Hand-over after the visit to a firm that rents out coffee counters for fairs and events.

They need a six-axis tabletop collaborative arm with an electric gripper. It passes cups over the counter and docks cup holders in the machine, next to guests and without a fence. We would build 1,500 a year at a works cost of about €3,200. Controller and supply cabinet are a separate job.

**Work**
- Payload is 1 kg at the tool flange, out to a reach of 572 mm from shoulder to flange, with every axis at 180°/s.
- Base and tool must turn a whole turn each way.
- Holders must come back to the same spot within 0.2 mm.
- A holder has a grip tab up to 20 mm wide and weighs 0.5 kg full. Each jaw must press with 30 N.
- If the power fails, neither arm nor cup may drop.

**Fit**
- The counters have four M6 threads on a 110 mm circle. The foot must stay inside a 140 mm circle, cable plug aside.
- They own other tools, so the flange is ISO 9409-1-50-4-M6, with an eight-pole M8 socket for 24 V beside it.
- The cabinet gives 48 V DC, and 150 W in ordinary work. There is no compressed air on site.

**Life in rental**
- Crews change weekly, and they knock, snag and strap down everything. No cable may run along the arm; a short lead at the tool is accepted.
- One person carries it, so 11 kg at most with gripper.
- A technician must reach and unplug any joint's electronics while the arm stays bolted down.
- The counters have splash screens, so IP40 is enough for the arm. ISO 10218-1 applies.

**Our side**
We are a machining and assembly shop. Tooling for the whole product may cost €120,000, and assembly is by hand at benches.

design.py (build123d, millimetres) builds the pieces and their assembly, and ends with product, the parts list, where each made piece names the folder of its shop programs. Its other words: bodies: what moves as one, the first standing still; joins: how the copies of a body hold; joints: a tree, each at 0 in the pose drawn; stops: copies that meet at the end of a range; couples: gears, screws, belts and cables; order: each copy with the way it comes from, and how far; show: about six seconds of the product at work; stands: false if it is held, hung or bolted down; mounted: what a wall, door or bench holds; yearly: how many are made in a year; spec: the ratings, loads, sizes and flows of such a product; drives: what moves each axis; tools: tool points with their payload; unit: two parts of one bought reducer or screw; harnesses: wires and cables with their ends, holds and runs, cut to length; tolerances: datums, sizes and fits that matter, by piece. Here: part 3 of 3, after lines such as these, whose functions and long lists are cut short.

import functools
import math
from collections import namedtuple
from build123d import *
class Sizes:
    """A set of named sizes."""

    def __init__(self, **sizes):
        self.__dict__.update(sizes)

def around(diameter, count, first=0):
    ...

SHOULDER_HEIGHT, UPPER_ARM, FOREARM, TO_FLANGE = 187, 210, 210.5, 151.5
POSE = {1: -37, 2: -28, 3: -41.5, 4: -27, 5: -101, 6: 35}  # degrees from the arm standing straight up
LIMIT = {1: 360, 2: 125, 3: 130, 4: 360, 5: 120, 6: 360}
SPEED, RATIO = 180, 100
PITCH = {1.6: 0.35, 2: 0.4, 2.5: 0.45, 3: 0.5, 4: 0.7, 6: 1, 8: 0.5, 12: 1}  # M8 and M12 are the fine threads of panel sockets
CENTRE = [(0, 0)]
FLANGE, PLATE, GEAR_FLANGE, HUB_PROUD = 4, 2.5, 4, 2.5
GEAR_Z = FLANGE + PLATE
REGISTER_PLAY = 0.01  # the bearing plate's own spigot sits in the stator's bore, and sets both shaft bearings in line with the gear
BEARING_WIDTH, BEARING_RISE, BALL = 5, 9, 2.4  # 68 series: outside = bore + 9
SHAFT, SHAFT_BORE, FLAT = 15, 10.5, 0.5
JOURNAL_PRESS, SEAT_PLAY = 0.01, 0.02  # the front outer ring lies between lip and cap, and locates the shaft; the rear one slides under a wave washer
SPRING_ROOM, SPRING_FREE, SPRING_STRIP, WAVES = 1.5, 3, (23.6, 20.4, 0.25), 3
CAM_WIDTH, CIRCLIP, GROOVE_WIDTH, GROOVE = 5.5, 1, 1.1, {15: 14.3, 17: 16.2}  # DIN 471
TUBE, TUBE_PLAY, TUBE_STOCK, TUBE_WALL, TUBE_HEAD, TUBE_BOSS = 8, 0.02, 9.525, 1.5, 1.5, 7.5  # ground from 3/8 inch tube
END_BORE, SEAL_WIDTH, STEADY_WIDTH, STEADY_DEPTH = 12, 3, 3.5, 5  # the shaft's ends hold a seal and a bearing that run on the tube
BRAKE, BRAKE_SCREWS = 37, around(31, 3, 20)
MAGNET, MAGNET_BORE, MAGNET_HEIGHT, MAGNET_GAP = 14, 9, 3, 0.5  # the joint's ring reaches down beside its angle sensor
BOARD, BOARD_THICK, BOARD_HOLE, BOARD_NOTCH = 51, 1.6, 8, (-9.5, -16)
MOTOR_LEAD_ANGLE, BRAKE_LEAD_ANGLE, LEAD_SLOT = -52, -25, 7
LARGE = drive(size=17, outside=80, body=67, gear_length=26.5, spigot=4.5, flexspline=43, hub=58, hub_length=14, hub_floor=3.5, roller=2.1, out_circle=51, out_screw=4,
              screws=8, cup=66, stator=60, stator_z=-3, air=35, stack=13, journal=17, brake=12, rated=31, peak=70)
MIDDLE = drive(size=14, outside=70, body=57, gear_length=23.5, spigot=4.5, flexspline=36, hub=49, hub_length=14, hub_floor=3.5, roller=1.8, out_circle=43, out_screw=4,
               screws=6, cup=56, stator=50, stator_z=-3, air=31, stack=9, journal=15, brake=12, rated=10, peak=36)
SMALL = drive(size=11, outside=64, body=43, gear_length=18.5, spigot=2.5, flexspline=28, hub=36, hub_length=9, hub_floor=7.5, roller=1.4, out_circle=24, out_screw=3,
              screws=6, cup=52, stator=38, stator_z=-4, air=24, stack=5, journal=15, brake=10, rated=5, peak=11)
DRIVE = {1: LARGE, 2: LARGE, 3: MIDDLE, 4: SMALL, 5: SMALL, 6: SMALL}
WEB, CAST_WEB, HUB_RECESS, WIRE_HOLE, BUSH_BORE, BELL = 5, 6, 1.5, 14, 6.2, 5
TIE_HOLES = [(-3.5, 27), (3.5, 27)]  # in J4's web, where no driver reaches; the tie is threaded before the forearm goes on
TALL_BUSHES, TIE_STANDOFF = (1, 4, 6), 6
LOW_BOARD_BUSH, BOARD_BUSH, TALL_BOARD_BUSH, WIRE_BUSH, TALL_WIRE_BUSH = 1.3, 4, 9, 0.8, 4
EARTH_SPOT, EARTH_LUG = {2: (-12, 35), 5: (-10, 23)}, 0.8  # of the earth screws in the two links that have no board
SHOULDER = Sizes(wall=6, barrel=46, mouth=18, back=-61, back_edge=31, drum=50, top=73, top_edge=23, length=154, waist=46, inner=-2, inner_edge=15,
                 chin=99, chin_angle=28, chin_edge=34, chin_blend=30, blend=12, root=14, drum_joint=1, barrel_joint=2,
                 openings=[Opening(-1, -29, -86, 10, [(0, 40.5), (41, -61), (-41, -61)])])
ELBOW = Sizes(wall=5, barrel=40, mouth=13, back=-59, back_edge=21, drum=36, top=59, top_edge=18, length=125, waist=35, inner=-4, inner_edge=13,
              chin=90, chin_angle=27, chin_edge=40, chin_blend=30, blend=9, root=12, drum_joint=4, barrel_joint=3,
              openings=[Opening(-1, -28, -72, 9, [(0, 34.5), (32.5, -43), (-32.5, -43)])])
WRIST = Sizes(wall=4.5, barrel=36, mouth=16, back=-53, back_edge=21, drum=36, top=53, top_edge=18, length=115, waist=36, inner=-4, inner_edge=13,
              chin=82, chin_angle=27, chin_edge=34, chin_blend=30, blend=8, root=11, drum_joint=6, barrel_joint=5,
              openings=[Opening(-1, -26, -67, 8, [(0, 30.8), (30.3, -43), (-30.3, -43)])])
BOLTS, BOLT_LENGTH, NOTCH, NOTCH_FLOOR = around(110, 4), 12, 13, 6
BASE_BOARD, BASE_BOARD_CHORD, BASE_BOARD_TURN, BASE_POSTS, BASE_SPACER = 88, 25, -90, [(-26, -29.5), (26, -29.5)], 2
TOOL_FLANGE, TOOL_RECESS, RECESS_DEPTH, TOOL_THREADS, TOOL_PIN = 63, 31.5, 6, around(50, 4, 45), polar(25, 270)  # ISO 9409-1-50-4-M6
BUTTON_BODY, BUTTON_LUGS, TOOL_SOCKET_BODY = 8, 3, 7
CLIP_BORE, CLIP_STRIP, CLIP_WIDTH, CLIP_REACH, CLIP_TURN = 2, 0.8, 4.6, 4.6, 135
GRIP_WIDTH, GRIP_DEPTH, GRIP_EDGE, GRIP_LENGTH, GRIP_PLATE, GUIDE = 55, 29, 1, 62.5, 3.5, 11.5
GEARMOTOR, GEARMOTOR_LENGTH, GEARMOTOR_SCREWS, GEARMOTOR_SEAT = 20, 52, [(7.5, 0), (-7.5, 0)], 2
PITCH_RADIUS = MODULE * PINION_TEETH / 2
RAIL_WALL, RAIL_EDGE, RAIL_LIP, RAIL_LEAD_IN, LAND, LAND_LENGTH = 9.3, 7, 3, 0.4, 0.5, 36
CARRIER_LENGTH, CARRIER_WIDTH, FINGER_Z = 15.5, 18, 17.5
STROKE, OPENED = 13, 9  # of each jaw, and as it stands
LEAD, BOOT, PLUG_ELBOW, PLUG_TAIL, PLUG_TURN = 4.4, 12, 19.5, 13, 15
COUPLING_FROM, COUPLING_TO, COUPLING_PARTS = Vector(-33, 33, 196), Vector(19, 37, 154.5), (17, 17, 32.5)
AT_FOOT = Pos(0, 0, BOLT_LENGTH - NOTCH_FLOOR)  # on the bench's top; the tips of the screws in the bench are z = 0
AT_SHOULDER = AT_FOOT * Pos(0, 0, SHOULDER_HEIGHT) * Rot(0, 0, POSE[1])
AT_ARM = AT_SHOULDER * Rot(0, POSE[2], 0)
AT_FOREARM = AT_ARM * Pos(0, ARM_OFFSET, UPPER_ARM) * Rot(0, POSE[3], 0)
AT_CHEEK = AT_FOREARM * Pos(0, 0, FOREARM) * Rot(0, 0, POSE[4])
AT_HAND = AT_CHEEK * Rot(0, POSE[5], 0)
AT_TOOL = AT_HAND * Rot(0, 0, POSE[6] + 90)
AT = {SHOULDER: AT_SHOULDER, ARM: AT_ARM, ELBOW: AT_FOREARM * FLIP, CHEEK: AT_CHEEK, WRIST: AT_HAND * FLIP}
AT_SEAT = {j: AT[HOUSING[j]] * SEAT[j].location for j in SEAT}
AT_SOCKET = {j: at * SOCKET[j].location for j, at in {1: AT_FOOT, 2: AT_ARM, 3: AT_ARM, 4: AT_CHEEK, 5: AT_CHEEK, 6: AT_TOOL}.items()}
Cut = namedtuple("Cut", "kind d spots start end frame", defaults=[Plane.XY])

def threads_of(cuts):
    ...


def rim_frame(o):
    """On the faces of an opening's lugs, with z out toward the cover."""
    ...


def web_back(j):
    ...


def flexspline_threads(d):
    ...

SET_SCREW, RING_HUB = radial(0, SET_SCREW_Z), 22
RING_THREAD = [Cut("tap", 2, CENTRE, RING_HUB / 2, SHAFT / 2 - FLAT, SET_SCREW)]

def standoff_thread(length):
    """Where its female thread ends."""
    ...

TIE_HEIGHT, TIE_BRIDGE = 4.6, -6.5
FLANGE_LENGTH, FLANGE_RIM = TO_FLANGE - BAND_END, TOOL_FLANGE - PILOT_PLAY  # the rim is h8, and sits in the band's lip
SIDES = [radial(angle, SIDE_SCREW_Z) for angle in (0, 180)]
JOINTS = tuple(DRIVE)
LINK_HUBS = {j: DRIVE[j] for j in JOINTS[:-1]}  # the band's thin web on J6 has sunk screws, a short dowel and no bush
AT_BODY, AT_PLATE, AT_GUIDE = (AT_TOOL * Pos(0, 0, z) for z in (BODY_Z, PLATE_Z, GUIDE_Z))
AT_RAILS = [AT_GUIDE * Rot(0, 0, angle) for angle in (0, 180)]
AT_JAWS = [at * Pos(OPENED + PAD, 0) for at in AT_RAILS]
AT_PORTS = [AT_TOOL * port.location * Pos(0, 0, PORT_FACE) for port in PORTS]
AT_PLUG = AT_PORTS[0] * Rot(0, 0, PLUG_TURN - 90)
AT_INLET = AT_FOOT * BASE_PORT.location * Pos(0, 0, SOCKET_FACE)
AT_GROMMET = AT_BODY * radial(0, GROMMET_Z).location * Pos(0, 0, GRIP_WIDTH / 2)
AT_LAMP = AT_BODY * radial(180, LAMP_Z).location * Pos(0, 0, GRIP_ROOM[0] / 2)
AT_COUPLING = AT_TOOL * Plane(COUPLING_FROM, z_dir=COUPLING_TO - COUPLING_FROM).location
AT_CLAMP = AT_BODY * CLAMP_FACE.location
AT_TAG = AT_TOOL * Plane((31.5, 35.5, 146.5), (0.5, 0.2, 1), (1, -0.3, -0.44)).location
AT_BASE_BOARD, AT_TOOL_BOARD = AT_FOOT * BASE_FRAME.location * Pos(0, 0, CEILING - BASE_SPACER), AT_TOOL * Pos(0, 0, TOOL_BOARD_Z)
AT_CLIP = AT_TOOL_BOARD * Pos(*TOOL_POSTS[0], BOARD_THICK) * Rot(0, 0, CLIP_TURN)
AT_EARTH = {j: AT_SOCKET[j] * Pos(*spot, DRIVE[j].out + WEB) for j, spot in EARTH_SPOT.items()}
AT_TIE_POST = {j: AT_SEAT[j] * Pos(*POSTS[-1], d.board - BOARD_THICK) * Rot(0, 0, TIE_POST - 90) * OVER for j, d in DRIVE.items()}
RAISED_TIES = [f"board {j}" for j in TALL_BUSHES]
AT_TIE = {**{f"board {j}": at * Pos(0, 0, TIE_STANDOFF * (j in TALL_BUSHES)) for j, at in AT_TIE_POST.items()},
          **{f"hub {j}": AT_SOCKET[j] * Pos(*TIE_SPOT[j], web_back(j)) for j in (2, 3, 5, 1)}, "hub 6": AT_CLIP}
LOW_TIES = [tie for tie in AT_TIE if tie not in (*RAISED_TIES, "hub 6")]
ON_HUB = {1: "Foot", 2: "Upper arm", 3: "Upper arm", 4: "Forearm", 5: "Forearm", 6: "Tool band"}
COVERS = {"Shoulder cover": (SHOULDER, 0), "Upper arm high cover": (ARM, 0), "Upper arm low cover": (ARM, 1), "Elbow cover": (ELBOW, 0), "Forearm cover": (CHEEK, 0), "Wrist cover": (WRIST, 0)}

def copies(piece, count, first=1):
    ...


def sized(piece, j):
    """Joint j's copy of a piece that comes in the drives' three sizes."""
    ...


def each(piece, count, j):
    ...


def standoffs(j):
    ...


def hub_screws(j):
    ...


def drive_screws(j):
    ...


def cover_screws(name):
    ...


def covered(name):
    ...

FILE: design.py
def tie_mount_of(tie):
    """The standoff, if there is one, the mount and its screw."""
    if tie not in AT_TIE:
        return []
    mount = f"Tie mount-{list(AT_TIE).index(tie) + 1}"
    if tie in RAISED_TIES:
        k = RAISED_TIES.index(tie) + 1
        return [f"Tie standoff-{k}", mount, f"Raised tie screw-{k}"]
    return [mount, f"Tie mount screw-{LOW_TIES.index(tie) + 1}"] if tie in LOW_TIES else ["Cable clip-1", "Clip screw-1"]


def bush_of(kind, j):
    """Joint j's board bush or wire bush."""
    tall = j in TALL_BUSHES
    return f"{'tall ' * tall}{kind} bush-{sum((k in TALL_BUSHES) == tall for k in JOINTS if k <= j)}".capitalize()


def in_web(j):
    """What is bonded in the web on joint j's hub."""
    return [f"Hub dowel-{j}", bush_of("wire", j)] if j in LINK_HUBS else ["Band dowel-1"]


def earth_screw_of(j):
    return [f"Earth screw-{list(EARTH_SPOT).index(j) + 1}"] if j in EARTH_SPOT else []


def circlip_of(j):
    return f"Large circlip-{j}" if DRIVE[j] is LARGE else f"Small circlip-{j - 2}"


def stator_side(j):
    return [*(sized(p, j) for p in ("Motor housing", "Bearing plate", "Bearing cap", "Stator", "Front bearing outer ring", "Gear O ring", "Circular spline", "Lip seal", "Crossed roller bearing", "Brake")),
            *(f"{piece}-{j}" for piece in ("Rear bearing outer ring", "Wave washer", "Drive board")), bush_of("board", j), *each("Brake screw", 3, j), *standoffs(j),
            *each("Board screw", 2, j), *tie_mount_of(f"board {j}"), *each("Gear screw", 2, j), *drive_screws(j)]


def rotor_side(j):
    return [*(sized(p, j) for p in ("Motor shaft", "Rotor", "Front bearing inner ring", "Wave generator", "Brake disc")), circlip_of(j),
            *(f"{piece}-{j}" for piece in ("Rear bearing inner ring", "Tube seal", "Tube bearing outer ring", "Motor encoder ring", "Ring set screw"))]


def output_side(j):
    return [sized("Flexspline", j), sized("Cable tube", j), *(f"{piece}-{j}" for piece in ("Tube bearing inner ring", "Output encoder ring")), *in_web(j),
            *hub_screws(j), *tie_mount_of(f"hub {j}"), *earth_screw_of(j)]


def point(at, x=0, y=0, z=0):
    return [round(c, 3) for c in (at * Pos(x, y, z)).position]


def way(at, x=0, y=0, z=0):
    return [round(c, 6) for c in ((at * Pos(x, y, z)).position - at.position).normalized()]


def put(names, at, travel):
    """A step of the order: the copies come along that frame's z, from the side of travel's sign."""
    return {"put": [names] if isinstance(names, str) else names, "from": way(at, z=travel), "travel": abs(travel)}


def drive_steps(j):
    """The rotor passes the stator without its bearings, guided by a sleeve in the rear seat; the rear bearing is then pressed on from behind."""
    at = AT_SEAT[j]
    return [{"group": f"J{j} rotor", "steps": [
                {"put": [sized("Motor shaft", j)]}, put(sized("Rotor", j), at, 40),
                put([f"Tube bearing inner ring-{j}", f"Tube bearing outer ring-{j}"], at, -10), put(f"Tube seal-{j}", at, 10)]},
            {"group": f"J{j} drive", "steps": [
                {"put": [sized("Motor housing", j)]}, put(sized("Stator", j), at, 35), put(f"@J{j} rotor", at, 55),
                put([f"Rear bearing inner ring-{j}", f"Rear bearing outer ring-{j}"], at, -30), put(sized("Bearing plate", j), at, 20),
                put([sized("Front bearing inner ring", j), sized("Front bearing outer ring", j)], at, 20), put(sized("Bearing cap", j), at, 15),
                put(sized("Wave generator", j), at, 15), put(circlip_of(j), at, 10),
                put(sized("Gear O ring", j), at, 15), put([sized(p, j) for p in GEAR_PARTS[:-1]], at, 15), put(each("Gear screw", 2, j), at, 30),
                put(f"Wave washer-{j}", at, -20), put([sized("Brake", j), sized("Brake disc", j)], at, -20), put(each("Brake screw", 3, j), at, -20),
                put(f"Motor encoder ring-{j}", at, -10), put(f"Ring set screw-{j}", at * SET_SCREW.location, 15), put(sized("Cable tube", j), at, 85), put(f"Output encoder ring-{j}", at, -10),
                put(standoffs(j), at, -25), put(f"Drive board-{j}", at, -15), put(bush_of("board", j), at, -15), put(each("Board screw", 2, j), at, -15),
                *(put(name, at, -20) for name in tie_mount_of(f"board {j}"))]}]


def drive_in(j):
    return [put(f"@J{j} drive", AT_SEAT[j], 90), put(drive_screws(j), AT_SEAT[j], 40)]


def hub_on(j):
    return [put(names, AT_SEAT[j], 25) for names in (*in_web(j), hub_screws(j))]


def tie_in(j):
    return [put(name, AT_SOCKET[j], 25) for name in tie_mount_of(f"hub {j}") + earth_screw_of(j)]


def cover_on(name):
    h, k = COVERS[name]
    at = AT[h] * rim_frame(h.openings[k]).location
    return [put(f"{name}-1", at, 40), put(cover_screws(name), at, 30)]


def drive_joins(j):
    """Nothing bonded traps the gear or the brake: both come off once the two encoder rings are drawn. The front outer ring's bond only keeps it from creeping."""
    shaft, tube = sized("Motor shaft", j), sized("Cable tube", j)
    return [[sized("Stator", j), sized("Motor housing", j), "glue"], [sized("Front bearing outer ring", j), sized("Bearing plate", j), "glue"], [tube, sized("Flexspline", j), "glue"],
            *([name, shaft, "glue"] for name in (sized("Rotor", j), f"Tube bearing outer ring-{j}")),
            *([name, shaft, "press"] for name in (sized("Front bearing inner ring", j), f"Rear bearing inner ring-{j}", sized("Wave generator", j), f"Tube seal-{j}")),
            [f"Output encoder ring-{j}", tube, "press"], [bush_of("board", j), f"Drive board-{j}", "glue"],
            *([name, f"{ON_HUB[j]}-1", "glue"] for name in in_web(j))]


def made(name, material, finish):
    return {name: {"folder": name.lower().replace(" ", "_"), "material": material, "finish": finish}}


def bought(what, finish, material, grams, **more):
    return {"bought": what, "finish": finish, "material": material, "grams": grams, **more}


def thread(male, d, z0, z1):
    return {"male": male, "d": d, "pitch": PITCH[d], "from": [0, 0, z0], "to": [0, 0, z1]}


ALUMINIUM, CASTING, WHITE = "aluminium 6061-T6", "aluminium A356", "#f4f3f7"  # the castings are A356-T6
GEAR_PARTS = ("Circular spline", "Crossed roller bearing", "Lip seal", "Flexspline", "Wave generator")
CATALOGUE = {LARGE: Sizes(bearing=6803, motor="0.45 N m", stator=195, rotor=55, brake="0.4 N m", brake_grams=80, gear=(250, 12, 2, 170, 45)),
             MIDDLE: Sizes(bearing=6802, motor="0.25 N m", stator=100, rotor=30, brake="0.25 N m", brake_grams=80, gear=(160, 8, 2, 120, 30)),
             SMALL: Sizes(bearing=6802, motor="0.1 N m", stator=42, rotor=7, brake="0.1 N m", brake_grams=62, gear=(120, 3.5, 1, 60, 15))}


def drive_pieces(d):
    c = CATALOGUE[d]
    gear = f"strain wave gear size {d.size}, ratio {RATIO}, long cup, hollow, with crossed roller output bearing"
    motor = f"frameless servo motor {d.stator} x {d.stack}, 48 V, {c.motor}, 3000 rpm"
    brake = f"spring-applied holding brake 48 V 4 W, {c.brake}"
    special = {"Lip seal": {"finish": "black rubber", "material": "rubber NBR"}, "Flexspline": {"threads": threads_of(flexspline_threads(d))}}
    return {**made(f"Motor housing {d.size}", ALUMINIUM, "aluminium"), **made(f"Bearing plate {d.size}", ALUMINIUM, "aluminium"),
            **made(f"Bearing cap {d.size}", "stainless spring steel 301", "stainless steel"),
            **made(f"Motor shaft {d.size}", "steel C45", "blackened steel"), **made(f"Cable tube {d.size}", "stainless steel 304", "stainless steel"),
            **{f"{part} {d.size}": bought(gear, "steel", "steel", grams) | special.get(part, {}) for part, grams in zip(GEAR_PARTS, c.gear)},
            f"Stator {d.size}": bought(motor, "copper", "steel", c.stator), f"Rotor {d.size}": bought(motor, "steel", "steel", c.rotor),
            f"Brake {d.size}": bought(brake, "zinc steel", "steel", c.brake_grams), f"Brake disc {d.size}": bought(brake, "steel", "steel", 6),
            **{f"Front bearing {ring} ring {d.size}": {"bought": f"BEARING {c.bearing}"} for ring in ("inner", "outer")},  # sealed, clearance C3
            f"Gear O ring {d.size}": {"bought": f"ORING {d.body - 4}x1"}}


def drive_tolerances(d):
    """The journals are m5, and the bearing plate's spigot is a transition fit in the stator's bore.
    The gear's pilot runs true to the front bearing's seat within 0.02, and its axis lies within 0.025 of that bore's."""
    front, rear = d.front + BEARING_WIDTH / 2, d.floor - BEARING_WIDTH / 2
    pilot, seat, spigot = [0, d.pilot / 2, GEAR_Z - 1.5], [0, (d.journal + BEARING_RISE + SEAT_PLAY) / 2, front], [0, (d.stator - REGISTER_PLAY) / 2, FLANGE / 2]
    return {f"Motor shaft {d.size}": {"features": [*({"at": [0, (size + JOURNAL_PRESS) / 2, z], "size": [-0.003, 0.005], "ra": 0.4} for size, z in ((d.journal, front), (SHAFT, rear))),
                                                   {"at": [0, (END_BORE + SEAT_PLAY) / 2, d.shaft_end + STEADY_DEPTH / 2], "size": "JS7"}]},
            f"Cable tube {d.size}": {"features": [{"at": [0, (TUBE - TUBE_PLAY) / 2, 0], "size": [0, 0.009], "ra": 0.4}]},
            f"Motor housing {d.size}": {"features": [{"at": [0, 0, rear], "size": "JS7"}, {"at": [0, d.stator / 2, 0], "size": "H6"}]},
            f"Bearing plate {d.size}": {"datums": [[0, d.pilot / 2 + 2, GEAR_Z], pilot],
                                        "features": [{"at": pilot, "size": "H6"}, {"at": seat, "size": "JS6", "position": 0.02}, {"at": spigot, "size": [0, 0.019], "position": 0.02}]}}


# All screws go in with thread lock, but for those through plastic, which have a nylon patch
SCREWS = {"M4x12": ["Large hub screw"], "M3x16": ["Drive screw"], "M3x12": ["Flange screw"], "M3x10": ["Gear screw", "Small hub screw"], "M3x6": ["Earth screw"],
          "M2.5x25": ["Coupling screw"], "M2.5x12": ["Brake screw"], "M2.5x8": ["Cover screw", "Tie mount screw", "Clip screw", "Base board screw", "Finger screw"],
          "M2.5x6": ["Board screw", "Raised tie screw", "Tool board screw"], "M2x5": ["Gearmotor screw"], "M1.6x6": ["Rack screw"]}
LINKS = ["foot", "shoulder", "upper arm", "elbow", "forearm", "wrist", "tool"]

AXES = {1: way(AT_SHOULDER, z=1), 2: way(AT_ARM, y=1), 3: way(AT_FOREARM, y=1), 4: way(AT_CHEEK, z=1), 5: way(AT_HAND, y=1), 6: way(AT_TOOL, z=1)}
MM_A_DEGREE = math.radians(PITCH_RADIUS)

# ================================================================ wiring
# 48 V, 3.2 A (7.5 A for moments) comes from the control box, whose resistor takes the braking energy. Its stop button halts the drives under power and then cuts the 48 V.
#   The arm's own cable brings it, with a screened twisted pair for CAN, to the keyed base socket, which no standard supply lead fits; each wire has a solder cup of its own.
#   It passes the base board's slow 5 A fuse, and runs with the CAN pair and the earth through each joint's tube, from drive board to drive board.
#   The three AWG28 PTFE wires of each pole through J4 bear 5.3 A in their bundle. The last, thinner length to the tool board leaves the J6 board behind a 0.75 A fuse.
# A whole turn twists the bus by 3700 degrees a metre in J1, where AWG26 bears 3950, and by 4350 in J4 and J6, where AWG28 bears 4400.
#   A twisted pair would not, so the CAN pair is opened between the ties of these three joints, where the steel tube screens it; the supply's ripple takes about 50 mV of its 500 mV margin.
# The earth is tied to 0 V in the control box, so that a chafed wire blows the fuse. It reaches each link through a board's screw or an earth screw.
# Each drive board makes 12 V for its gates, in a converter that bears 100 V, and from that 5 V and 3.3 V. Its bridge feeds the motor (J3), and shorts it if the bus passes 55 V.
#   A 0.25 A fuse and a switch feed the brake (J4), which shuts without power. On its underside a nonius head, which takes differences and so ignores
#   the joint ring's field, reads the motor's ring, and an angle sensor beside the joint's ring reads that; it is calibrated against the motor's ring when the drive is run in.
# 24 V, 0.5 A comes from the tool board, through an electronic fuse set to 0.6 A, with two protected outputs and three inputs, to the tool socket (J2); the buttons are on J3 and J4.
# The gripper board takes the 24 V from the outside lead (J1), and serves the gear motor with its encoder and brake (J2), and the lamp (J3).
#   The brake is lifted only while the jaws move, so that they keep their grip without power.
BUS = (("+48V", "red", (1, 2, 3)), ("GND", "black", (4, 5, 6)), ("CANH", "twisted pair yellow", (7,)), ("CANL", "twisted pair white", (8,)),
       ("PE", "green-yellow", (9, 10)))  # three contacts of 3 A share each pole
FUSED_PIN, LUG_PIN = 11, 12  # of the socket that serves a drive's tube
TOOL_LINES = (("PORT>+24V", "red", 0.5), ("GND", "black", 0.5), ("DO1", "white", 0.01), ("DO2", "grey", 0.01), ("DI1", "blue", 0.01), ("DI2", "green", 0.01), ("AI", "yellow", 0.01))
GRIPPER_LINES = (("+24V", "brown", 0.35), ("GND", "blue", 0.35), ("DO1", "white", 0.01), ("DO2", "grey", 0.01), ("DI1", "black", 0.01))
M8_PINS = {"AI": 1, "DI2": 3, "DI1": 4, "+24V": 5, "DO2": 6, "DO1": 7, "GND": 8}  # as the M8 tool sockets of collaborative arms have them
M12_PINS = {"+24V": 1, "DO1": 2, "GND": 3, "DI1": 4, "DO2": 5}  # A-coded, IEC 60947-5-2: plus on 1, 0 V on 3, the tool's output on 4
GEARMOTOR_LINES = (("M1", "red", 0.25), ("M2", "black", 0.25), ("+24V", "violet", 0.05), ("BRAKE", "grey", 0.05), ("GND", "brown", 0.01), ("+3V3", "orange", 0.01),
                   ("ENC_A", "yellow", 0.01), ("ENC_B", "white", 0.01))
PHASES = {LARGE: (20, 2.8), MIDDLE: (22, 1.5), SMALL: (24, 0.6)}  # AWG and rated amps; the peaks are 6.3, 3.9 and 1.3 A, on contacts of 8 A
LEAD_LENGTHS = {LARGE: (38, 19), MIDDLE: (38, 19), SMALL: (37, 17)}  # of the motor and of the brake
PLUG_LOOP = 28  # from a drive board's plug to its tie


def socket(board, ref, **more):
    return {"board": board, "ref": ref, **more}


def wire_end(copy, at, spot, out, by="lead", **more):
    return {"on": copy, "by": by, "at": point(at, *spot), "out": way(at, *out), **more}


def led_by(at, *spots):
    return [point(at, *spot) for spot in spots]


def bus_wires(amps, gauge=26, plus="+48V"):
    return [[net if k else plus, f"from.{pin}", f"to.{pin}", f"AWG{gauge} PTFE flex {colour}", round(amps / len(pins), 2) if k < 2 else 0.05]
            for k, (net, colour, pins) in enumerate(BUS) for pin in pins]


def tool_bus_wires(amps):
    return [["FUSED>" * (k == 0) + net, f"from.{pins[0] if k else FUSED_PIN}", f"to.{k + 1}", f"AWG28 PTFE flex {colour}", amps if k < 2 else 0.05] for k, (net, colour, pins) in enumerate(BUS)]


def tied(tie, radius):
    if tie == "hub 4":
        return {"tie": "Forearm-1", "at": point(AT_SOCKET[4], 0, TIE_HOLES[0][1], web_back(4) + radius + 0.5), "along": way(AT_SOCKET[4], y=1)}
    if tie == "hub 6":
        return {"by": "Cable clip-1", "at": point(AT_CLIP, CLIP_REACH, 0, CLIP_BORE / 2 + CLIP_STRIP), "along": way(AT_CLIP, y=1)}
    return {"tie": tie_mount_of(tie)[-2], "at": point(AT_TIE[tie], 0, TIE_BRIDGE, TIE_HEIGHT + radius + 0.1), "along": way(AT_TIE[tie], y=1)}


def bus(name, after, start, end, wires, *runs, **holds):
    """One length of the bus. Where it crosses a joint its fine wires lie loose, so that each twists by itself; its second housing goes on after it is threaded."""
    ties = [tie for tie in (*AT_TIE, "hub 4") if any(tie in (run["via"] if "via" in run else run) for run in runs)]
    return {"name": name, "after": after, "ends": {"from": start, "to": end | {"fitted_in_place": bool(ties) or "on" in start}}, "runs": list(runs), "wires": wires,
            "holds": {tie: tied(tie, 0.52 * math.sqrt(len(wires))) for tie in ties} | holds}


def opened(j, wires):
    """Marks the CAN pair as untwisted where it crosses joint j."""
    return [[*wire[:3], wire[3].replace("twisted pair", f"twisted pair, opened through J{j},"), wire[4]] for wire in wires]


def braided(*via):
    return {"via": list(via), "cover": "grey braid"}


def earthed(harness, j, end, length):
    """Adds the wire that earths the link on joint j's hub."""
    harness["ends"]["earth"] = wire_end(earth_screw_of(j)[0], AT_EARTH[j], (0, 0, 0), (0, 1, 0), "ring M3", row=way(AT_EARTH[j], z=1))
    harness["runs"].append([f"hub {j}", length, point(AT_EARTH[j], 5, 16, 3), "earth"])
    harness["wires"].append(["PE", f"{end}.{LUG_PIN}", "earth.1", "AWG22 PTFE flex green-yellow", 0.05])
    return harness


def tube_socket(j):
    return socket(f"Drive board-{j}", "J1")


def link_socket(j):
    return socket(f"Drive board-{j}", "J2")


def through_tube(j, length):
    """Between a drive board's plug and the hub's tie. Odd joints are entered at the hub, even ones at the board."""
    d, tie, bush = DRIVE[j], f"board {j}", TALL_BOARD_BUSH if j in TALL_BUSHES else BOARD_BUSH
    over, tube = [point(AT_TIE_POST[j], -9, -2, 13), point(AT_TIE[tie], -3, 2, 9)], led_by(AT_SEAT[j], (0, 0, d.board - BOARD_THICK - bush), (0, 0, d.out))
    return [length, *tube[::-1], tie, PLUG_LOOP, *over[::-1], "to"] if j % 2 else ["from", PLUG_LOOP, *over, tie, length, *tube]


def drive_leads(j):
    d = DRIVE[j]
    at, at_brake, (gauge, amps) = AT_SEAT[j] * Rot(0, 0, MOTOR_LEAD_ANGLE), AT_SEAT[j] * Rot(0, 0, BRAKE_LEAD_ANGLE), PHASES[d]
    spot, out = ((d.stator / 2 - 1.7, 0, d.floor + 1.2), (1, 0, -1)) if d is SMALL else ((d.stator / 2 - 3, 0, d.floor + 0.5), (0, 0, -1))
    leads = (("motor", wire_end(sized("Stator", j), at, spot, out, row=way(at, y=1), pitch=1.5), socket(f"Drive board-{j}", "J3", fitted_in_place=True, amps=8),
              led_by(at, (22.5, 0, d.back - 8), (22.5, 0, d.board)), [(net, f"AWG{gauge} PTFE flex {colour}", amps) for net, colour in zip("UVW", ("blue", "white", "brown"))]),
             ("brake", wire_end(sized("Brake", j), at_brake, (BRAKE / 2 - 0.3, 0, d.back - 4.5), (1, 1, 0), row=way(at, z=1), pitch=1.3), socket(f"Drive board-{j}", "J4"),
              led_by(at_brake, (21.5, 6, d.back - 4)), [("V_BRAKE", "AWG26 PTFE flex red", 0.09), ("BRAKE", "AWG26 PTFE flex grey", 0.09)]))
    return [{"name": f"J{j} {name} lead", "after": each("Board screw", 2, j)[0], "ends": {name: end, "board": plug}, "runs": [[name, length, *points, "board"]],
             "wires": [[net, f"{name}.{k + 1}", f"board.{k + 1}", size, amps] for k, (net, size, amps) in enumerate(wires)]}
            for (name, end, plug, points, wires), length in zip(leads, LEAD_LENGTHS[d])]


def fine_wires(start, end, lines, pins=None):
    return [[net, f"{start}.{k + 1}", f"{end}.{pins[net.split('>')[-1]] if pins else k + 1}", f"AWG28 PTFE flex {colour}", amps] for k, (net, colour, amps) in enumerate(lines)]


def port_lead(name, k, ref, lines, end, pins=None):
    """From the tool board down the pocket behind port k."""
    return {"name": name, "after": end["on"], "ends": {"board": socket("Tool board-1", ref, fitted_in_place=k == 0, after="Tool board screw-1", keyed="each lead reaches only its own socket"), "port": end},
            "runs": [["board", 16.5 if k else 18.5, point(AT_PORTS[k], 8, 0, -7.5), "port"]], "wires": fine_wires("board", "port", lines, pins)}


def outside_lead(start, end, first_pins):
    return [{"kind": "5x0.14 flex cable black", "d": LEAD, "from": start, "to": end,
             "cores": [[net, str(first_pins[net]), str(M12_PINS[net]), colour, amps] for net, colour, amps in GRIPPER_LINES]}]


INLET_CUPS = {str(k + 1): point(AT_INLET, *spot, -7) for k, spot in enumerate(around(5, 8) + around(1.6, 2))}
HARNESSES = [
    *(lead for j in JOINTS for lead in drive_leads(j)),
    bus("Inlet", "Base board screw-1", wire_end("Base socket-1", AT_INLET, (0, 0, -7), (0, 0, -1), "solder", pins=INLET_CUPS), socket("Base board-1", "J1"),
        bus_wires(3.2, plus="VIN"), ["from", 66, *led_by(AT_FOOT, (18, 26, 5), (0, 14, 5)), "to"]),
    bus("Base to J1", hub_screws(1)[0], socket("Base board-1", "J2"), tube_socket(1), opened(1, bus_wires(3.2)),
        ["from", 55, *led_by(AT_FOOT, (-12, -18, 5), (-12, -32, 5), (-6, -39, 5)), "hub 1", *through_tube(1, 143)]),
    bus("J1 to J2", hub_screws(1)[0], link_socket(1), link_socket(2), bus_wires(2.7), braided("from", 84, *led_by(AT[SHOULDER], (7, -28, -68), (7, -48, -40), (8, -54, -25)), "to")),
    earthed(bus("J2 to J3", hub_screws(3)[0], tube_socket(2), tube_socket(3), bus_wires(1.7), [*through_tube(2, 143), "hub 2"],
                braided("hub 2", 66, point(AT_ARM, 0, 40, 60), "neck", 127, point(AT_ARM, 0, -30, 130), "hub 3"), ["hub 3", *through_tube(3, 133)],
                neck={"by": "glue", "on": "Upper arm-1", "at": point(AT_ARM, 0, 14.8, 75.4), "along": way(AT_ARM, 0, -1, 0.8)}), 2, "from", 33),
    bus("J3 to J4", hub_screws(4)[0], link_socket(3), link_socket(4), bus_wires(1.2), braided("from", 72, *led_by(AT[ELBOW], (8, -52, -24), (8, -44, -42), (8, -24, -58)), "to")),
    earthed(bus("J4 to J5", hub_screws(5)[0], tube_socket(4), tube_socket(5), opened(4, bus_wires(0.9, 28)), [*through_tube(4, 115), point(AT_SOCKET[4], 0, 3, web_back(4) + 5), "braid"],
                braided("braid", 12.2, "hub 4", 50, *led_by(AT_CHEEK, (0, -42, -38)), "hub 5"), ["hub 5", *through_tube(5, 118)],
                braid={"at": point(AT_SOCKET[4], 0, 15, web_back(4) + 3.8), "along": way(AT_SOCKET[4], 0, 1, -0.25)}), 5, "to", 30),
    bus("J5 to J6", hub_screws(5)[0], link_socket(5), link_socket(6), bus_wires(0.6), braided("from", 62, *led_by(AT[WRIST], (8, -47, -24), (8, -40, -40), (8, -24, -51)), "to")),
    bus("J6 to tool", "Tool board screw-1", tube_socket(6), socket("Tool board-1", "J1"), opened(6, tool_bus_wires(0.3)),
        [*through_tube(6, 126), *led_by(AT_TOOL_BOARD, (-2, 7, 5.8)), "hub 6", 18, point(AT_TOOL_BOARD, 2.5, 21.5, 3.4), "to"]),
    port_lead("Tool socket", 0, "J2", TOOL_LINES, wire_end("Tool socket-1", AT_PORTS[0], (0, 0, -TOOL_SOCKET_BODY), (1, 0, -1), row=way(AT_TOOL, y=1), pitch=0.8), M8_PINS),
    *(port_lead(f"{net.title()} button", k, ref, [(net, "white", 0.01), ("GND", "black", 0.01)],
                wire_end(f"Button-{k}", AT_PORTS[k], (0.8, 0, 1 - BUTTON_BODY - BUTTON_LUGS), (1, 0, 0), row=way(AT_PORTS[k], y=1), pitch=3))
      for k, ref, net in ((1, "J3", "FREE"), (2, "J4", "POINT"))),
    {"name": "Tool lead",
     "ends": {"plug": wire_end("Tool socket-1", AT_PLUG, (PLUG_TAIL, 0, PLUG_ELBOW), (1, 0, 0), "M8 8", drawn="Angled plug-1"),
              "coupling": wire_end("Coupling nut-1", AT_COUPLING, (0, 0, sum(COUPLING_PARTS) - BOOT), (0, 0, 1), "M12 5", drawn="Coupling socket-1")},
     "holds": {"tag": {"by": "Cable tag-1", "at": point(AT_TAG), "along": way(AT_TAG, z=1)},
               "boot": {"by": "Coupling socket-1", "at": point(AT_COUPLING, z=sum(COUPLING_PARTS) - 2), "along": way(AT_COUPLING, z=1)}},
     "runs": [["plug", 39, "tag", 17, "boot", BOOT - 2, "coupling"]], "cables": outside_lead("plug", "coupling", M8_PINS)},
    {"name": "Gripper lead",
     "ends": {"coupling": wire_end("Coupling nut-1", AT_COUPLING, (0, 0, BOOT), (0, 0, -1), "M12 5", drawn="Coupling plug-1"),
              "grommet": wire_end("Grommet-1", AT_GROMMET, (0, 0, 4), (0, 0, 1), "mould")},
     "holds": {"boot": {"by": "Coupling plug-1", "at": point(AT_COUPLING, z=2), "along": way(AT_COUPLING, z=1)},
               "back": {"by": "tape", "on": "Gripper body-1", "at": point(AT_BODY, 0, -(GRIP_DEPTH + LEAD) / 2 - 0.1, 38), "along": way(AT_BODY, 1, 0, -0.85)}},
     "runs": [["coupling", BOOT - 2, "boot", 101, *led_by(AT_BODY, (-43, 16, 54), (-35, -13, 58), (-20, -20, 53)), "back", 95, *led_by(AT_BODY, (34, -17, 19), (52, -9, 28)), "grommet"]],
     "cables": outside_lead("coupling", "grommet", M12_PINS)},
    # These wires are the cores of the gripper's lead, which go on through the grommet
    {"name": "Gripper inlet", "after": "Gripper board-1",
     "ends": {"board": socket("Gripper board-1", "J1", fitted_in_place=True), "grommet": wire_end("Grommet-1", AT_GROMMET, (0, 0, -5), (-1, 0, -1), row=way(AT_TOOL, y=1), pitch=0.8)},
     "runs": [["board", 52, *led_by(AT_BODY, (16, 0, 2), (16.3, -5, 10), (20, -3, 30)), "grommet"]], "wires": fine_wires("board", "grommet", GRIPPER_LINES)},
    {"name": "Gripper motor", "after": "Gripper board-1",
     "ends": {"board": socket("Gripper board-1", "J2"), "motor": wire_end("Gearmotor-1", AT_BODY, (-8.3, -1, 25), (-1, 0, -1), row=way(AT_TOOL, y=1), pitch=0.8)},
     "runs": [["board", 52, *led_by(AT_BODY, (4, -3, 2.2), (-8, -2, 5), (-14, -1, 16)), "motor"]], "wires": fine_wires("board", "motor", GEARMOTOR_LINES)},
    {"name": "Gripper lamp", "after": "Gripper board-1",
     "ends": {"board": socket("Gripper board-1", "J3"), "lamp": wire_end("Lamp-1", AT_LAMP, (0, 0, -2), (0, 0, -1), row=way(AT_TOOL, y=1), pitch=1)},
     "runs": [["board", 66, *led_by(AT_BODY, (4, 7, 2.2), (-8, 7, 6), (-14, 5, 26)), "lamp"]], "wires": fine_wires("board", "lamp", [("LAMP", "green", 0.01), ("GND", "black", 0.01)])},
]

product = {
    "name": "Six-axis collaborative robot arm with electric gripper",
    "yearly": 1500,
    "pieces": {
        **made("Foot", ALUMINIUM, f"{WHITE} paint"), **made("Base ring", "PC-ABS", "#96949c plastic"), **made("Bottom plate", "aluminium 5052-H32", "aluminium"),
        **{k: v for name in ("Shoulder housing", "Upper arm", "Elbow housing", "Forearm", "Wrist housing") for k, v in made(name, CASTING, f"{WHITE} paint").items()},
        **{k: v for name in COVERS for k, v in made(name, "PC-ABS", f"{WHITE} plastic").items()},
        **{k: v for name in ("Drive board", "Base board", "Tool board", "Gripper board") for k, v in made(name, "FR4", "green").items()},
        **drive_pieces(LARGE), **drive_pieces(MIDDLE), **drive_pieces(SMALL),
        **made("Tool band", ALUMINIUM, "#a9a8b0 anodised aluminium"), **made("Tool flange", ALUMINIUM, "aluminium"), **made("Gripper adapter", ALUMINIUM, "aluminium"),
        **made("Gripper body", "aluminium 6063-T6", "#5f636b anodised aluminium"),
        **made("Gripper motor plate", ALUMINIUM, "#353138 anodised aluminium"), **made("Guide rail", "steel C45", "blackened steel"),
        **made("Jaw carrier", "alloy steel 42CrMo4", "blackened steel"),  # quenched and tempered, as sold
        **made("Jaw rack", "steel C45", "blackened steel"), **made("Pinion", "steel C45", "blackened steel"),
        **made("Finger", "aluminium 6063-T6", "aluminium"), **made("Finger pad", "rubber NBR", "grey rubber"),
        **made("Coupling saddle", ALUMINIUM, "#5f636b anodised aluminium"), **made("Coupling cap", ALUMINIUM, "#5f636b anodised aluminium"),
        **{name: {"bought": f"ISO4762 {size}"} for size, names in SCREWS.items() for name in names},
        "Bench screw": {"bought": f"ISO4762 M6x{BOLT_LENGTH}", "finish": "stainless steel"}, "Adapter screw": {"bought": "ISO10642 M6x12"},
        "Edge screw": {"bought": "ISO4762 M1.6x12", "finish": "stainless steel"}, "Band screw": {"bought": "ISO10642 M3x8"},
        **{name: {"bought": "ISO10642 M3x10"} for name in ("Side screw", "Bottom screw", "Motor plate screw")},
        "Hub dowel": {"bought": "ISO2338 3x8"}, "Band dowel": {"bought": "ISO2338 3x6"}, "Stop pin": {"bought": "ISO2338 3x8"}, "Flange dowel": {"bought": "ISO2338 6x10"},
        "Rear bearing inner ring": {"bought": "BEARING 6802"}, "Rear bearing outer ring": {"bought": "BEARING 6802"},  # sealed, clearance C3
        **{f"Tube bearing {ring} ring": bought(f"ball bearing MR128-ZZ, {TUBE} x {END_BORE} x {STEADY_WIDTH}", "steel", "steel", grams) for ring, grams in (("inner", 0.3), ("outer", 0.7))},
        "Tube seal": bought(f"rotary shaft lip seal {TUBE} x {END_BORE} x {SEAL_WIDTH}", "black rubber", "rubber NBR", 0.3),
        **{name: bought(f"circlip DIN 471 {d.journal} x {CIRCLIP}", "blackened steel", "spring steel", 0.7, flexible=True) for name, d in (("Large circlip", LARGE), ("Small circlip", SMALL))},
        "Wave washer": bought(f"bearing preload wave washer for a 24 mm bore, {SPRING_FREE} mm free, 25 N at {SPRING_ROOM} mm", "steel", "spring steel", 0.2, flexible=True),
        "Motor encoder ring": bought("multipole nonius encoder ring 34 x 20.5, 32 and 31 pole pairs, on a 15 mm hub", "dark grey plastic", "aluminium", 7, threads=threads_of(RING_THREAD)),
        "Ring set screw": {"bought": "ISO4026 M2x3"},
        "Output encoder ring": bought(f"two-pole encoder ring {MAGNET} x {MAGNET_BORE} x {MAGNET_HEIGHT}, sintered NdFeB N42SH, Br 1.28 T, on an 8 mm press-on hub", "steel", "stainless steel", 2.9),
        **{name: bought(f"hex standoff M2.5 x {length}, male-female", "brass", "brass", grams, threads=[thread(True, 2.5, 0, -5), thread(False, 2.5, length, standoff_thread(length))])
           for name, length, grams in (("Long standoff", LARGE.post, 2), ("Short standoff", SMALL.post, 2), ("Tie standoff", TIE_STANDOFF, 0.7))},
        "Short spacer": bought(f"spacer 5 x 2.7 x {BASE_SPACER}", "brass", "brass", 0.2),
        "Wire bush": bought(f"bell-mouthed cable bush for a {WIRE_HOLE} mm hole", "white plastic", "PA6", 0.7),
        "Board bush": bought(f"bell-mouthed cable bush for an {BOARD_HOLE} mm hole", "white plastic", "PA6", 0.2),
        "Tall wire bush": bought(f"bell-mouthed cable bush for a {WIRE_HOLE} mm hole, head {TALL_WIRE_BUSH} mm", "white plastic", "PA6", 1.3),
        "Tall board bush": bought(f"bell-mouthed cable bush for an {BOARD_HOLE} mm hole, head {TALL_BOARD_BUSH} mm", "white plastic", "PA6", 0.7),
        "Low board bush": bought(f"bell-mouthed cable bush for an {BOARD_HOLE} mm hole, head {LOW_BOARD_BUSH} mm", "white plastic", "PA6", 0.1),
        "Tie mount": bought("screw-down cable tie mount", "white plastic", "PA6", 0.2), "Cable clip": bought(f"P-clip for a {CLIP_BORE} mm bundle", "white plastic", "PA6", 0.1),
        "Blanking cap": bought("snap-in blanking cap for a 30.5 mm hole in a 1.2 mm panel", f"{WHITE} plastic", "LDPE", 1.5),
        "Base socket": bought("keyed push-pull panel socket, size 1, 10 poles of 2.5 A, 100 V, thread 12 x 1, with solder cups", "chrome", "brass", 10, threads=[thread(True, 12, 0, -7)]),
        "Tool socket": bought("M8 panel socket, 8 poles, 30 V 1.5 A, with leads", "chrome", "brass", 4, threads=[thread(True, 8, 0, -TOOL_SOCKET_BODY)]),
        "Button": bought("flat push button M8, 24 V 50 mA, with leads", "chrome", "brass", 4, threads=[thread(True, 8, 0, -5)]),
        **{name: bought("gear motor 20 mm, 24 V 4 W, planetary 64:1, 0.5 N m, with encoder and spring-applied brake 24 V 1 W, 0.015 N m", "steel", "steel", grams, **more) for name, grams, more in (
            ("Gearmotor", 73, {"threads": threads_of([Cut("tap", 2, GEARMOTOR_SCREWS, 0, -4)])}), ("Gearmotor shaft", 1.4, {}))},
        "Lamp": bought("green LED indicator 3 mm, 2 V 5 mA, with leads", "#46e060 plastic", "acrylic", 0.1),
        "Grommet": bought("snap-in strain relief grommet, moulded on 4.4 mm cable", "black rubber", "rubber", 0.3),
        "Angled plug": bought("M8 angled cable plug, 8 poles", "black plastic", "TPU", 4), "Plug nut": bought("M8 angled cable plug, 8 poles", "chrome", "brass", 4),
        **{f"Coupling {part}": bought("M12 in-line cable connector pair, 5 poles, A-coded", finish, material, grams)
           for part, finish, material, grams in (("plug", "black plastic", "TPU", 4), ("nut", "chrome", "brass", 14), ("socket", "black plastic", "TPU", 7))},
        "Cable tag": bought("wrap-round cable tag", "#f2cf3a plastic", "PVC", 0.2),
    },
    "bodies": {
        "foot": ["Foot-1", *output_side(1)],
        "shoulder": ["Shoulder housing-1", *covered("Shoulder cover"), *stator_side(1), *stator_side(2)],
        "upper arm": ["Upper arm-1", *covered("Upper arm high cover"), *covered("Upper arm low cover"), *output_side(2), *output_side(3)],
        "elbow": ["Elbow housing-1", *covered("Elbow cover"), *stator_side(3), *stator_side(4)],
        "forearm": ["Forearm-1", *covered("Forearm cover"), "Blanking cap-1", *output_side(4), *output_side(5)],
        "wrist": ["Wrist housing-1", *covered("Wrist cover"), *stator_side(5), *stator_side(6)],
        "tool": [*(f"{name}-1" for name in ("Tool band", "Tool socket", "Tool board", "Tool board screw", "Tool flange", "Flange dowel", "Gripper adapter", "Gripper body", "Gripper board", "Lamp", "Grommet",
                                            "Gripper motor plate", "Gearmotor", "Low board bush", "Plug nut", "Angled plug", "Coupling plug", "Coupling nut", "Coupling socket", "Coupling saddle", "Coupling cap", "Cable tag")),
                 *(c for name in ("Button", "Side screw", "Gearmotor screw", "Stop pin", "Motor plate screw", "Guide rail", "Coupling screw") for c in copies(name, 2)),
                 *copies("Flange screw", 4), *copies("Adapter screw", 4), *copies("Edge screw", 4), *output_side(6)],
        **{f"J{j} rotor": rotor_side(j) for j in JOINTS},
        "pinion": ["Gearmotor shaft-1", "Pinion-1"],
        **{f"jaw {k}": [f"Jaw carrier-{k}", f"Jaw rack-{k}", *each("Rack screw", 2, k), f"Finger-{k}", f"Finger pad-{k}", *each("Finger screw", 2, k)] for k in (1, 2)},
    },
    "joins": [*(join for j in JOINTS for join in drive_joins(j)),
              ["Base ring-1", "Foot-1", "glue"], ["Blanking cap-1", "Forearm-1", "snap"], ["Flange dowel-1", "Gripper adapter-1", "glue"],
              ["Low board bush-1", "Tool board-1", "glue"], ["Lamp-1", "Gripper body-1", "glue"], ["Grommet-1", "Gripper body-1", "snap"], ["Coupling socket-1", "Coupling saddle-1", "glue"], ["Pinion-1", "Gearmotor shaft-1", "glue"],
              *([f"Stop pin-{k}", "Gripper motor plate-1", "glue"] for k in (1, 2)), *([f"Finger pad-{k}", f"Finger-{k}", "glue"] for k in (1, 2))],
    "joints": [*({"name": f"J{j}", "type": "hinge", "on": LINKS[j - 1], "moves": LINKS[j], "at": point(AT_SEAT[j], z=DRIVE[j].out - DRIVE[j].hub_length / 2), "axis": AXES[j],
                  "range": [-LIMIT[j] - POSE[j], LIMIT[j] - POSE[j]]} for j in JOINTS),
               *({"name": f"J{j} motor", "type": "hinge", "on": LINKS[j - 1 + j % 2], "moves": f"J{j} rotor", "at": point(AT_SEAT[j]), "axis": AXES[j]} for j in JOINTS),
               {"name": "grip", "type": "hinge", "on": "tool", "moves": "pinion", "at": point(AT_PLATE), "axis": AXES[6], "range": [(OPENED - STROKE) / MM_A_DEGREE, OPENED / MM_A_DEGREE]},
               *({"name": f"jaw {k + 1}", "type": "slide", "on": "tool", "moves": f"jaw {k + 1}", "at": point(at, x=CARRIER_LENGTH / 2, z=GUIDE - RAIL_LIP / 2), "axis": way(at, x=1),
                  "range": [-OPENED, STROKE - OPENED]} for k, at in enumerate(AT_JAWS))],
    "couples": [*({"follows": f"J{j} motor", "drive": f"J{j}", "ratio": RATIO if j % 2 else -RATIO, "between": [sized("Wave generator", j), sized("Flexspline", j)], "unit": True} for j in JOINTS),
                *({"follows": f"jaw {k}", "drive": "grip", "ratio": -MM_A_DEGREE, "between": [f"Jaw rack-{k}", "Pinion-1"]} for k in (1, 2))],
    "stops": [{"joint": "grip", "at": OPENED / MM_A_DEGREE, "between": ["Finger pad-1", "Finger pad-2"]},
              {"joint": "grip", "at": (OPENED - STROKE) / MM_A_DEGREE, "between": ["Jaw rack-1", "Stop pin-1"]}],
    "drives": [*({"joint": f"J{j}", "by": [sized("Stator", j), sized("Rotor", j)], "rated": d.rated, "peak": d.peak, "speed": SPEED, "brake": True} for j, d in DRIVE.items()),
               {"joint": "grip", "by": ["Gearmotor-1", "Gearmotor shaft-1"], "rated": 0.45, "peak": 0.7, "speed": 420, "brake": True}],
    "tools": [{"on": "Tool flange-1", "at": point(AT_TOOL, z=TO_FLANGE), "payload_kg": 1}],
    "harnesses": HARNESSES,
    "tolerances": {**drive_tolerances(LARGE), **drive_tolerances(MIDDLE), **drive_tolerances(SMALL),
                   "Tool flange": {"features": [{"at": [*spot, FLANGE_LENGTH - 2], "size": "H7"} for spot in CENTRE + TOOL_PIN]}},
    "order": [
        *(step for j in JOINTS for step in drive_steps(j)),
        {"group": "foot", "steps": [{"put": ["Foot-1"]}, put("Base ring-1", Pos(), 15), put("Base socket-1", AT_INLET, 20), put(copies("Short spacer", 2), Pos(), -15),
                                    put("Base board-1", Pos(), -15), put(copies("Base board screw", 2), Pos(), -20), *tie_in(1)]},
        {"group": "base", "steps": [{"put": ["Shoulder housing-1"]}, *drive_in(1), *drive_in(2), put("@foot", Pos(), -30), *hub_on(1),
                                    put("Bottom plate-1", Pos(), -10), put(copies("Bottom screw", 4), Pos(), -15)]},
        {"group": "elbow", "steps": [{"put": ["Elbow housing-1"]}, *drive_in(4), *drive_in(3)]},
        {"group": "wrist", "steps": [{"put": ["Wrist housing-1"]}, *drive_in(6), *drive_in(5)]},
        {"group": "band", "steps": [{"put": ["Tool band-1"]}, *(put(name, at, 10) for name, at in zip(("Tool socket-1", "Button-1", "Button-2"), AT_PORTS))]},
        *({"group": f"jaw {k}", "steps": [{"put": [f"Jaw carrier-{k}"]}, put(f"Jaw rack-{k}", AT_TOOL, -10), put(each("Rack screw", 2, k), AT_TOOL, -15)]} for k in (1, 2)),
        {"group": "gripper drive", "steps": [{"put": ["Gripper motor plate-1"]}, put(["Gearmotor-1", "Gearmotor shaft-1"], AT_TOOL, -15), put(copies("Gearmotor screw", 2), AT_TOOL, 15),
                                             put("Pinion-1", AT_TOOL, 10), put(copies("Stop pin", 2), AT_TOOL, 10)]},
        {"group": "gripper", "steps": [{"put": ["Gripper body-1"]}, {"put": ["Lamp-1"], "path": [[6 * c for c in way(AT_TOOL, x=1)], [-45 * c for c in AXES[6]]]},
                                       put("Grommet-1", AT_GROMMET, 10), put("@gripper drive", AT_TOOL, 60), put(copies("Motor plate screw", 2), AT_TOOL, 25),
                                       *(put(f"@jaw {k}", AT_TOOL, 15) for k in (1, 2)),
                                       *({"put": [f"Guide rail-{k + 1}"], "from": way(at, y=1), "travel": 10} for k, at in enumerate(AT_RAILS)),
                                       put(copies("Edge screw", 4), AT_TOOL, 20), put("Gripper board-1", AT_TOOL, -70),
                                       put(copies("Finger", 2), AT_TOOL, 15), put(copies("Finger screw", 4), AT_TOOL, 25), put(copies("Finger pad", 2), AT_TOOL, 25)]},
        {"put": ["@base"]},
        put("Upper arm-1", AT_SEAT[2], 30), *hub_on(2), *tie_in(2), *tie_in(3),
        put("@elbow", AT_SEAT[3], -40), *hub_on(3),
        put("Forearm-1", AT_SEAT[4], 30), *hub_on(4), *tie_in(5),
        put("@wrist", AT_SEAT[5], -60), *hub_on(5), put("Blanking cap-1", AT_CHEEK, 10),
        put("@band", AT_TOOL, 30), *hub_on(6),
        put("Tool board-1", AT_TOOL, 15), put("Low board bush-1", AT_TOOL, 15), *tie_in(6), put("Tool board screw-1", AT_TOOL, 20),
        put("Tool flange-1", AT_TOOL, 20), put(copies("Flange screw", 4), AT_TOOL, 25),
        *(step for name in COVERS for step in cover_on(name)),
        *({"put": [name], "path": [[0, 0, 12.2], [x / 2, y / 2, 0]]} for name, (x, y) in zip(copies("Bench screw", 4), BOLTS)),
        put("Gripper adapter-1", AT_TOOL, 15), put("Flange dowel-1", AT_TOOL, 15), put(copies("Adapter screw", 4), AT_TOOL, 25), put("@gripper", AT_TOOL, 20),
        *(put(f"Side screw-{k + 1}", AT_BODY * side.location, 15) for k, side in enumerate(SIDES)),
        put(["Plug nut-1", "Angled plug-1"], AT_PLUG, 15),
        put("Coupling saddle-1", AT_CLAMP, 15),
        {"put": ["Coupling plug-1", "Coupling nut-1", "Coupling socket-1"], "from": way(AT_TOOL, y=1), "travel": 20},
        put("Coupling cap-1", AT_CLAMP, 20), put(copies("Coupling screw", 2), AT_CLAMP, 30), {"put": ["Cable tag-1"], "from": way(AT_TOOL, y=1), "travel": 20},
    ],
    "show": [{"move": {"J2": -14, "J3": -26, "J4": 27, "J5": 30.5, "grip": -45}, "seconds": 1.3}, {"move": {"grip": 70}, "seconds": 0.5},
             {"move": {"J1": 70, "J2": 25, "J3": -15, "J5": 5, "J6": 60}, "seconds": 1.2}, {"move": {"J1": 150, "J2": -8, "J3": -40, "J5": 38.5, "J6": 120}, "seconds": 1.3},
             {"move": {"grip": -45}, "seconds": 0.5}, {"move": {"J1": 0, "J2": 0, "J3": 0, "J4": 0, "J5": 0, "J6": 0, "grip": 0}, "seconds": 1.8}],
    "stands": False,
    "mounted": ["Foot-1", *copies("Bench screw", 4)],  # the screws' threads go into the bench
    "spec": {"grams": 9750, "volts": 48, "watts": 150, "ip": 40, "mates": [["Foot-1", "PCD 110"], ["Tool flange-1", "PCD 50"]]},  # IP40 is the arm's alone
}
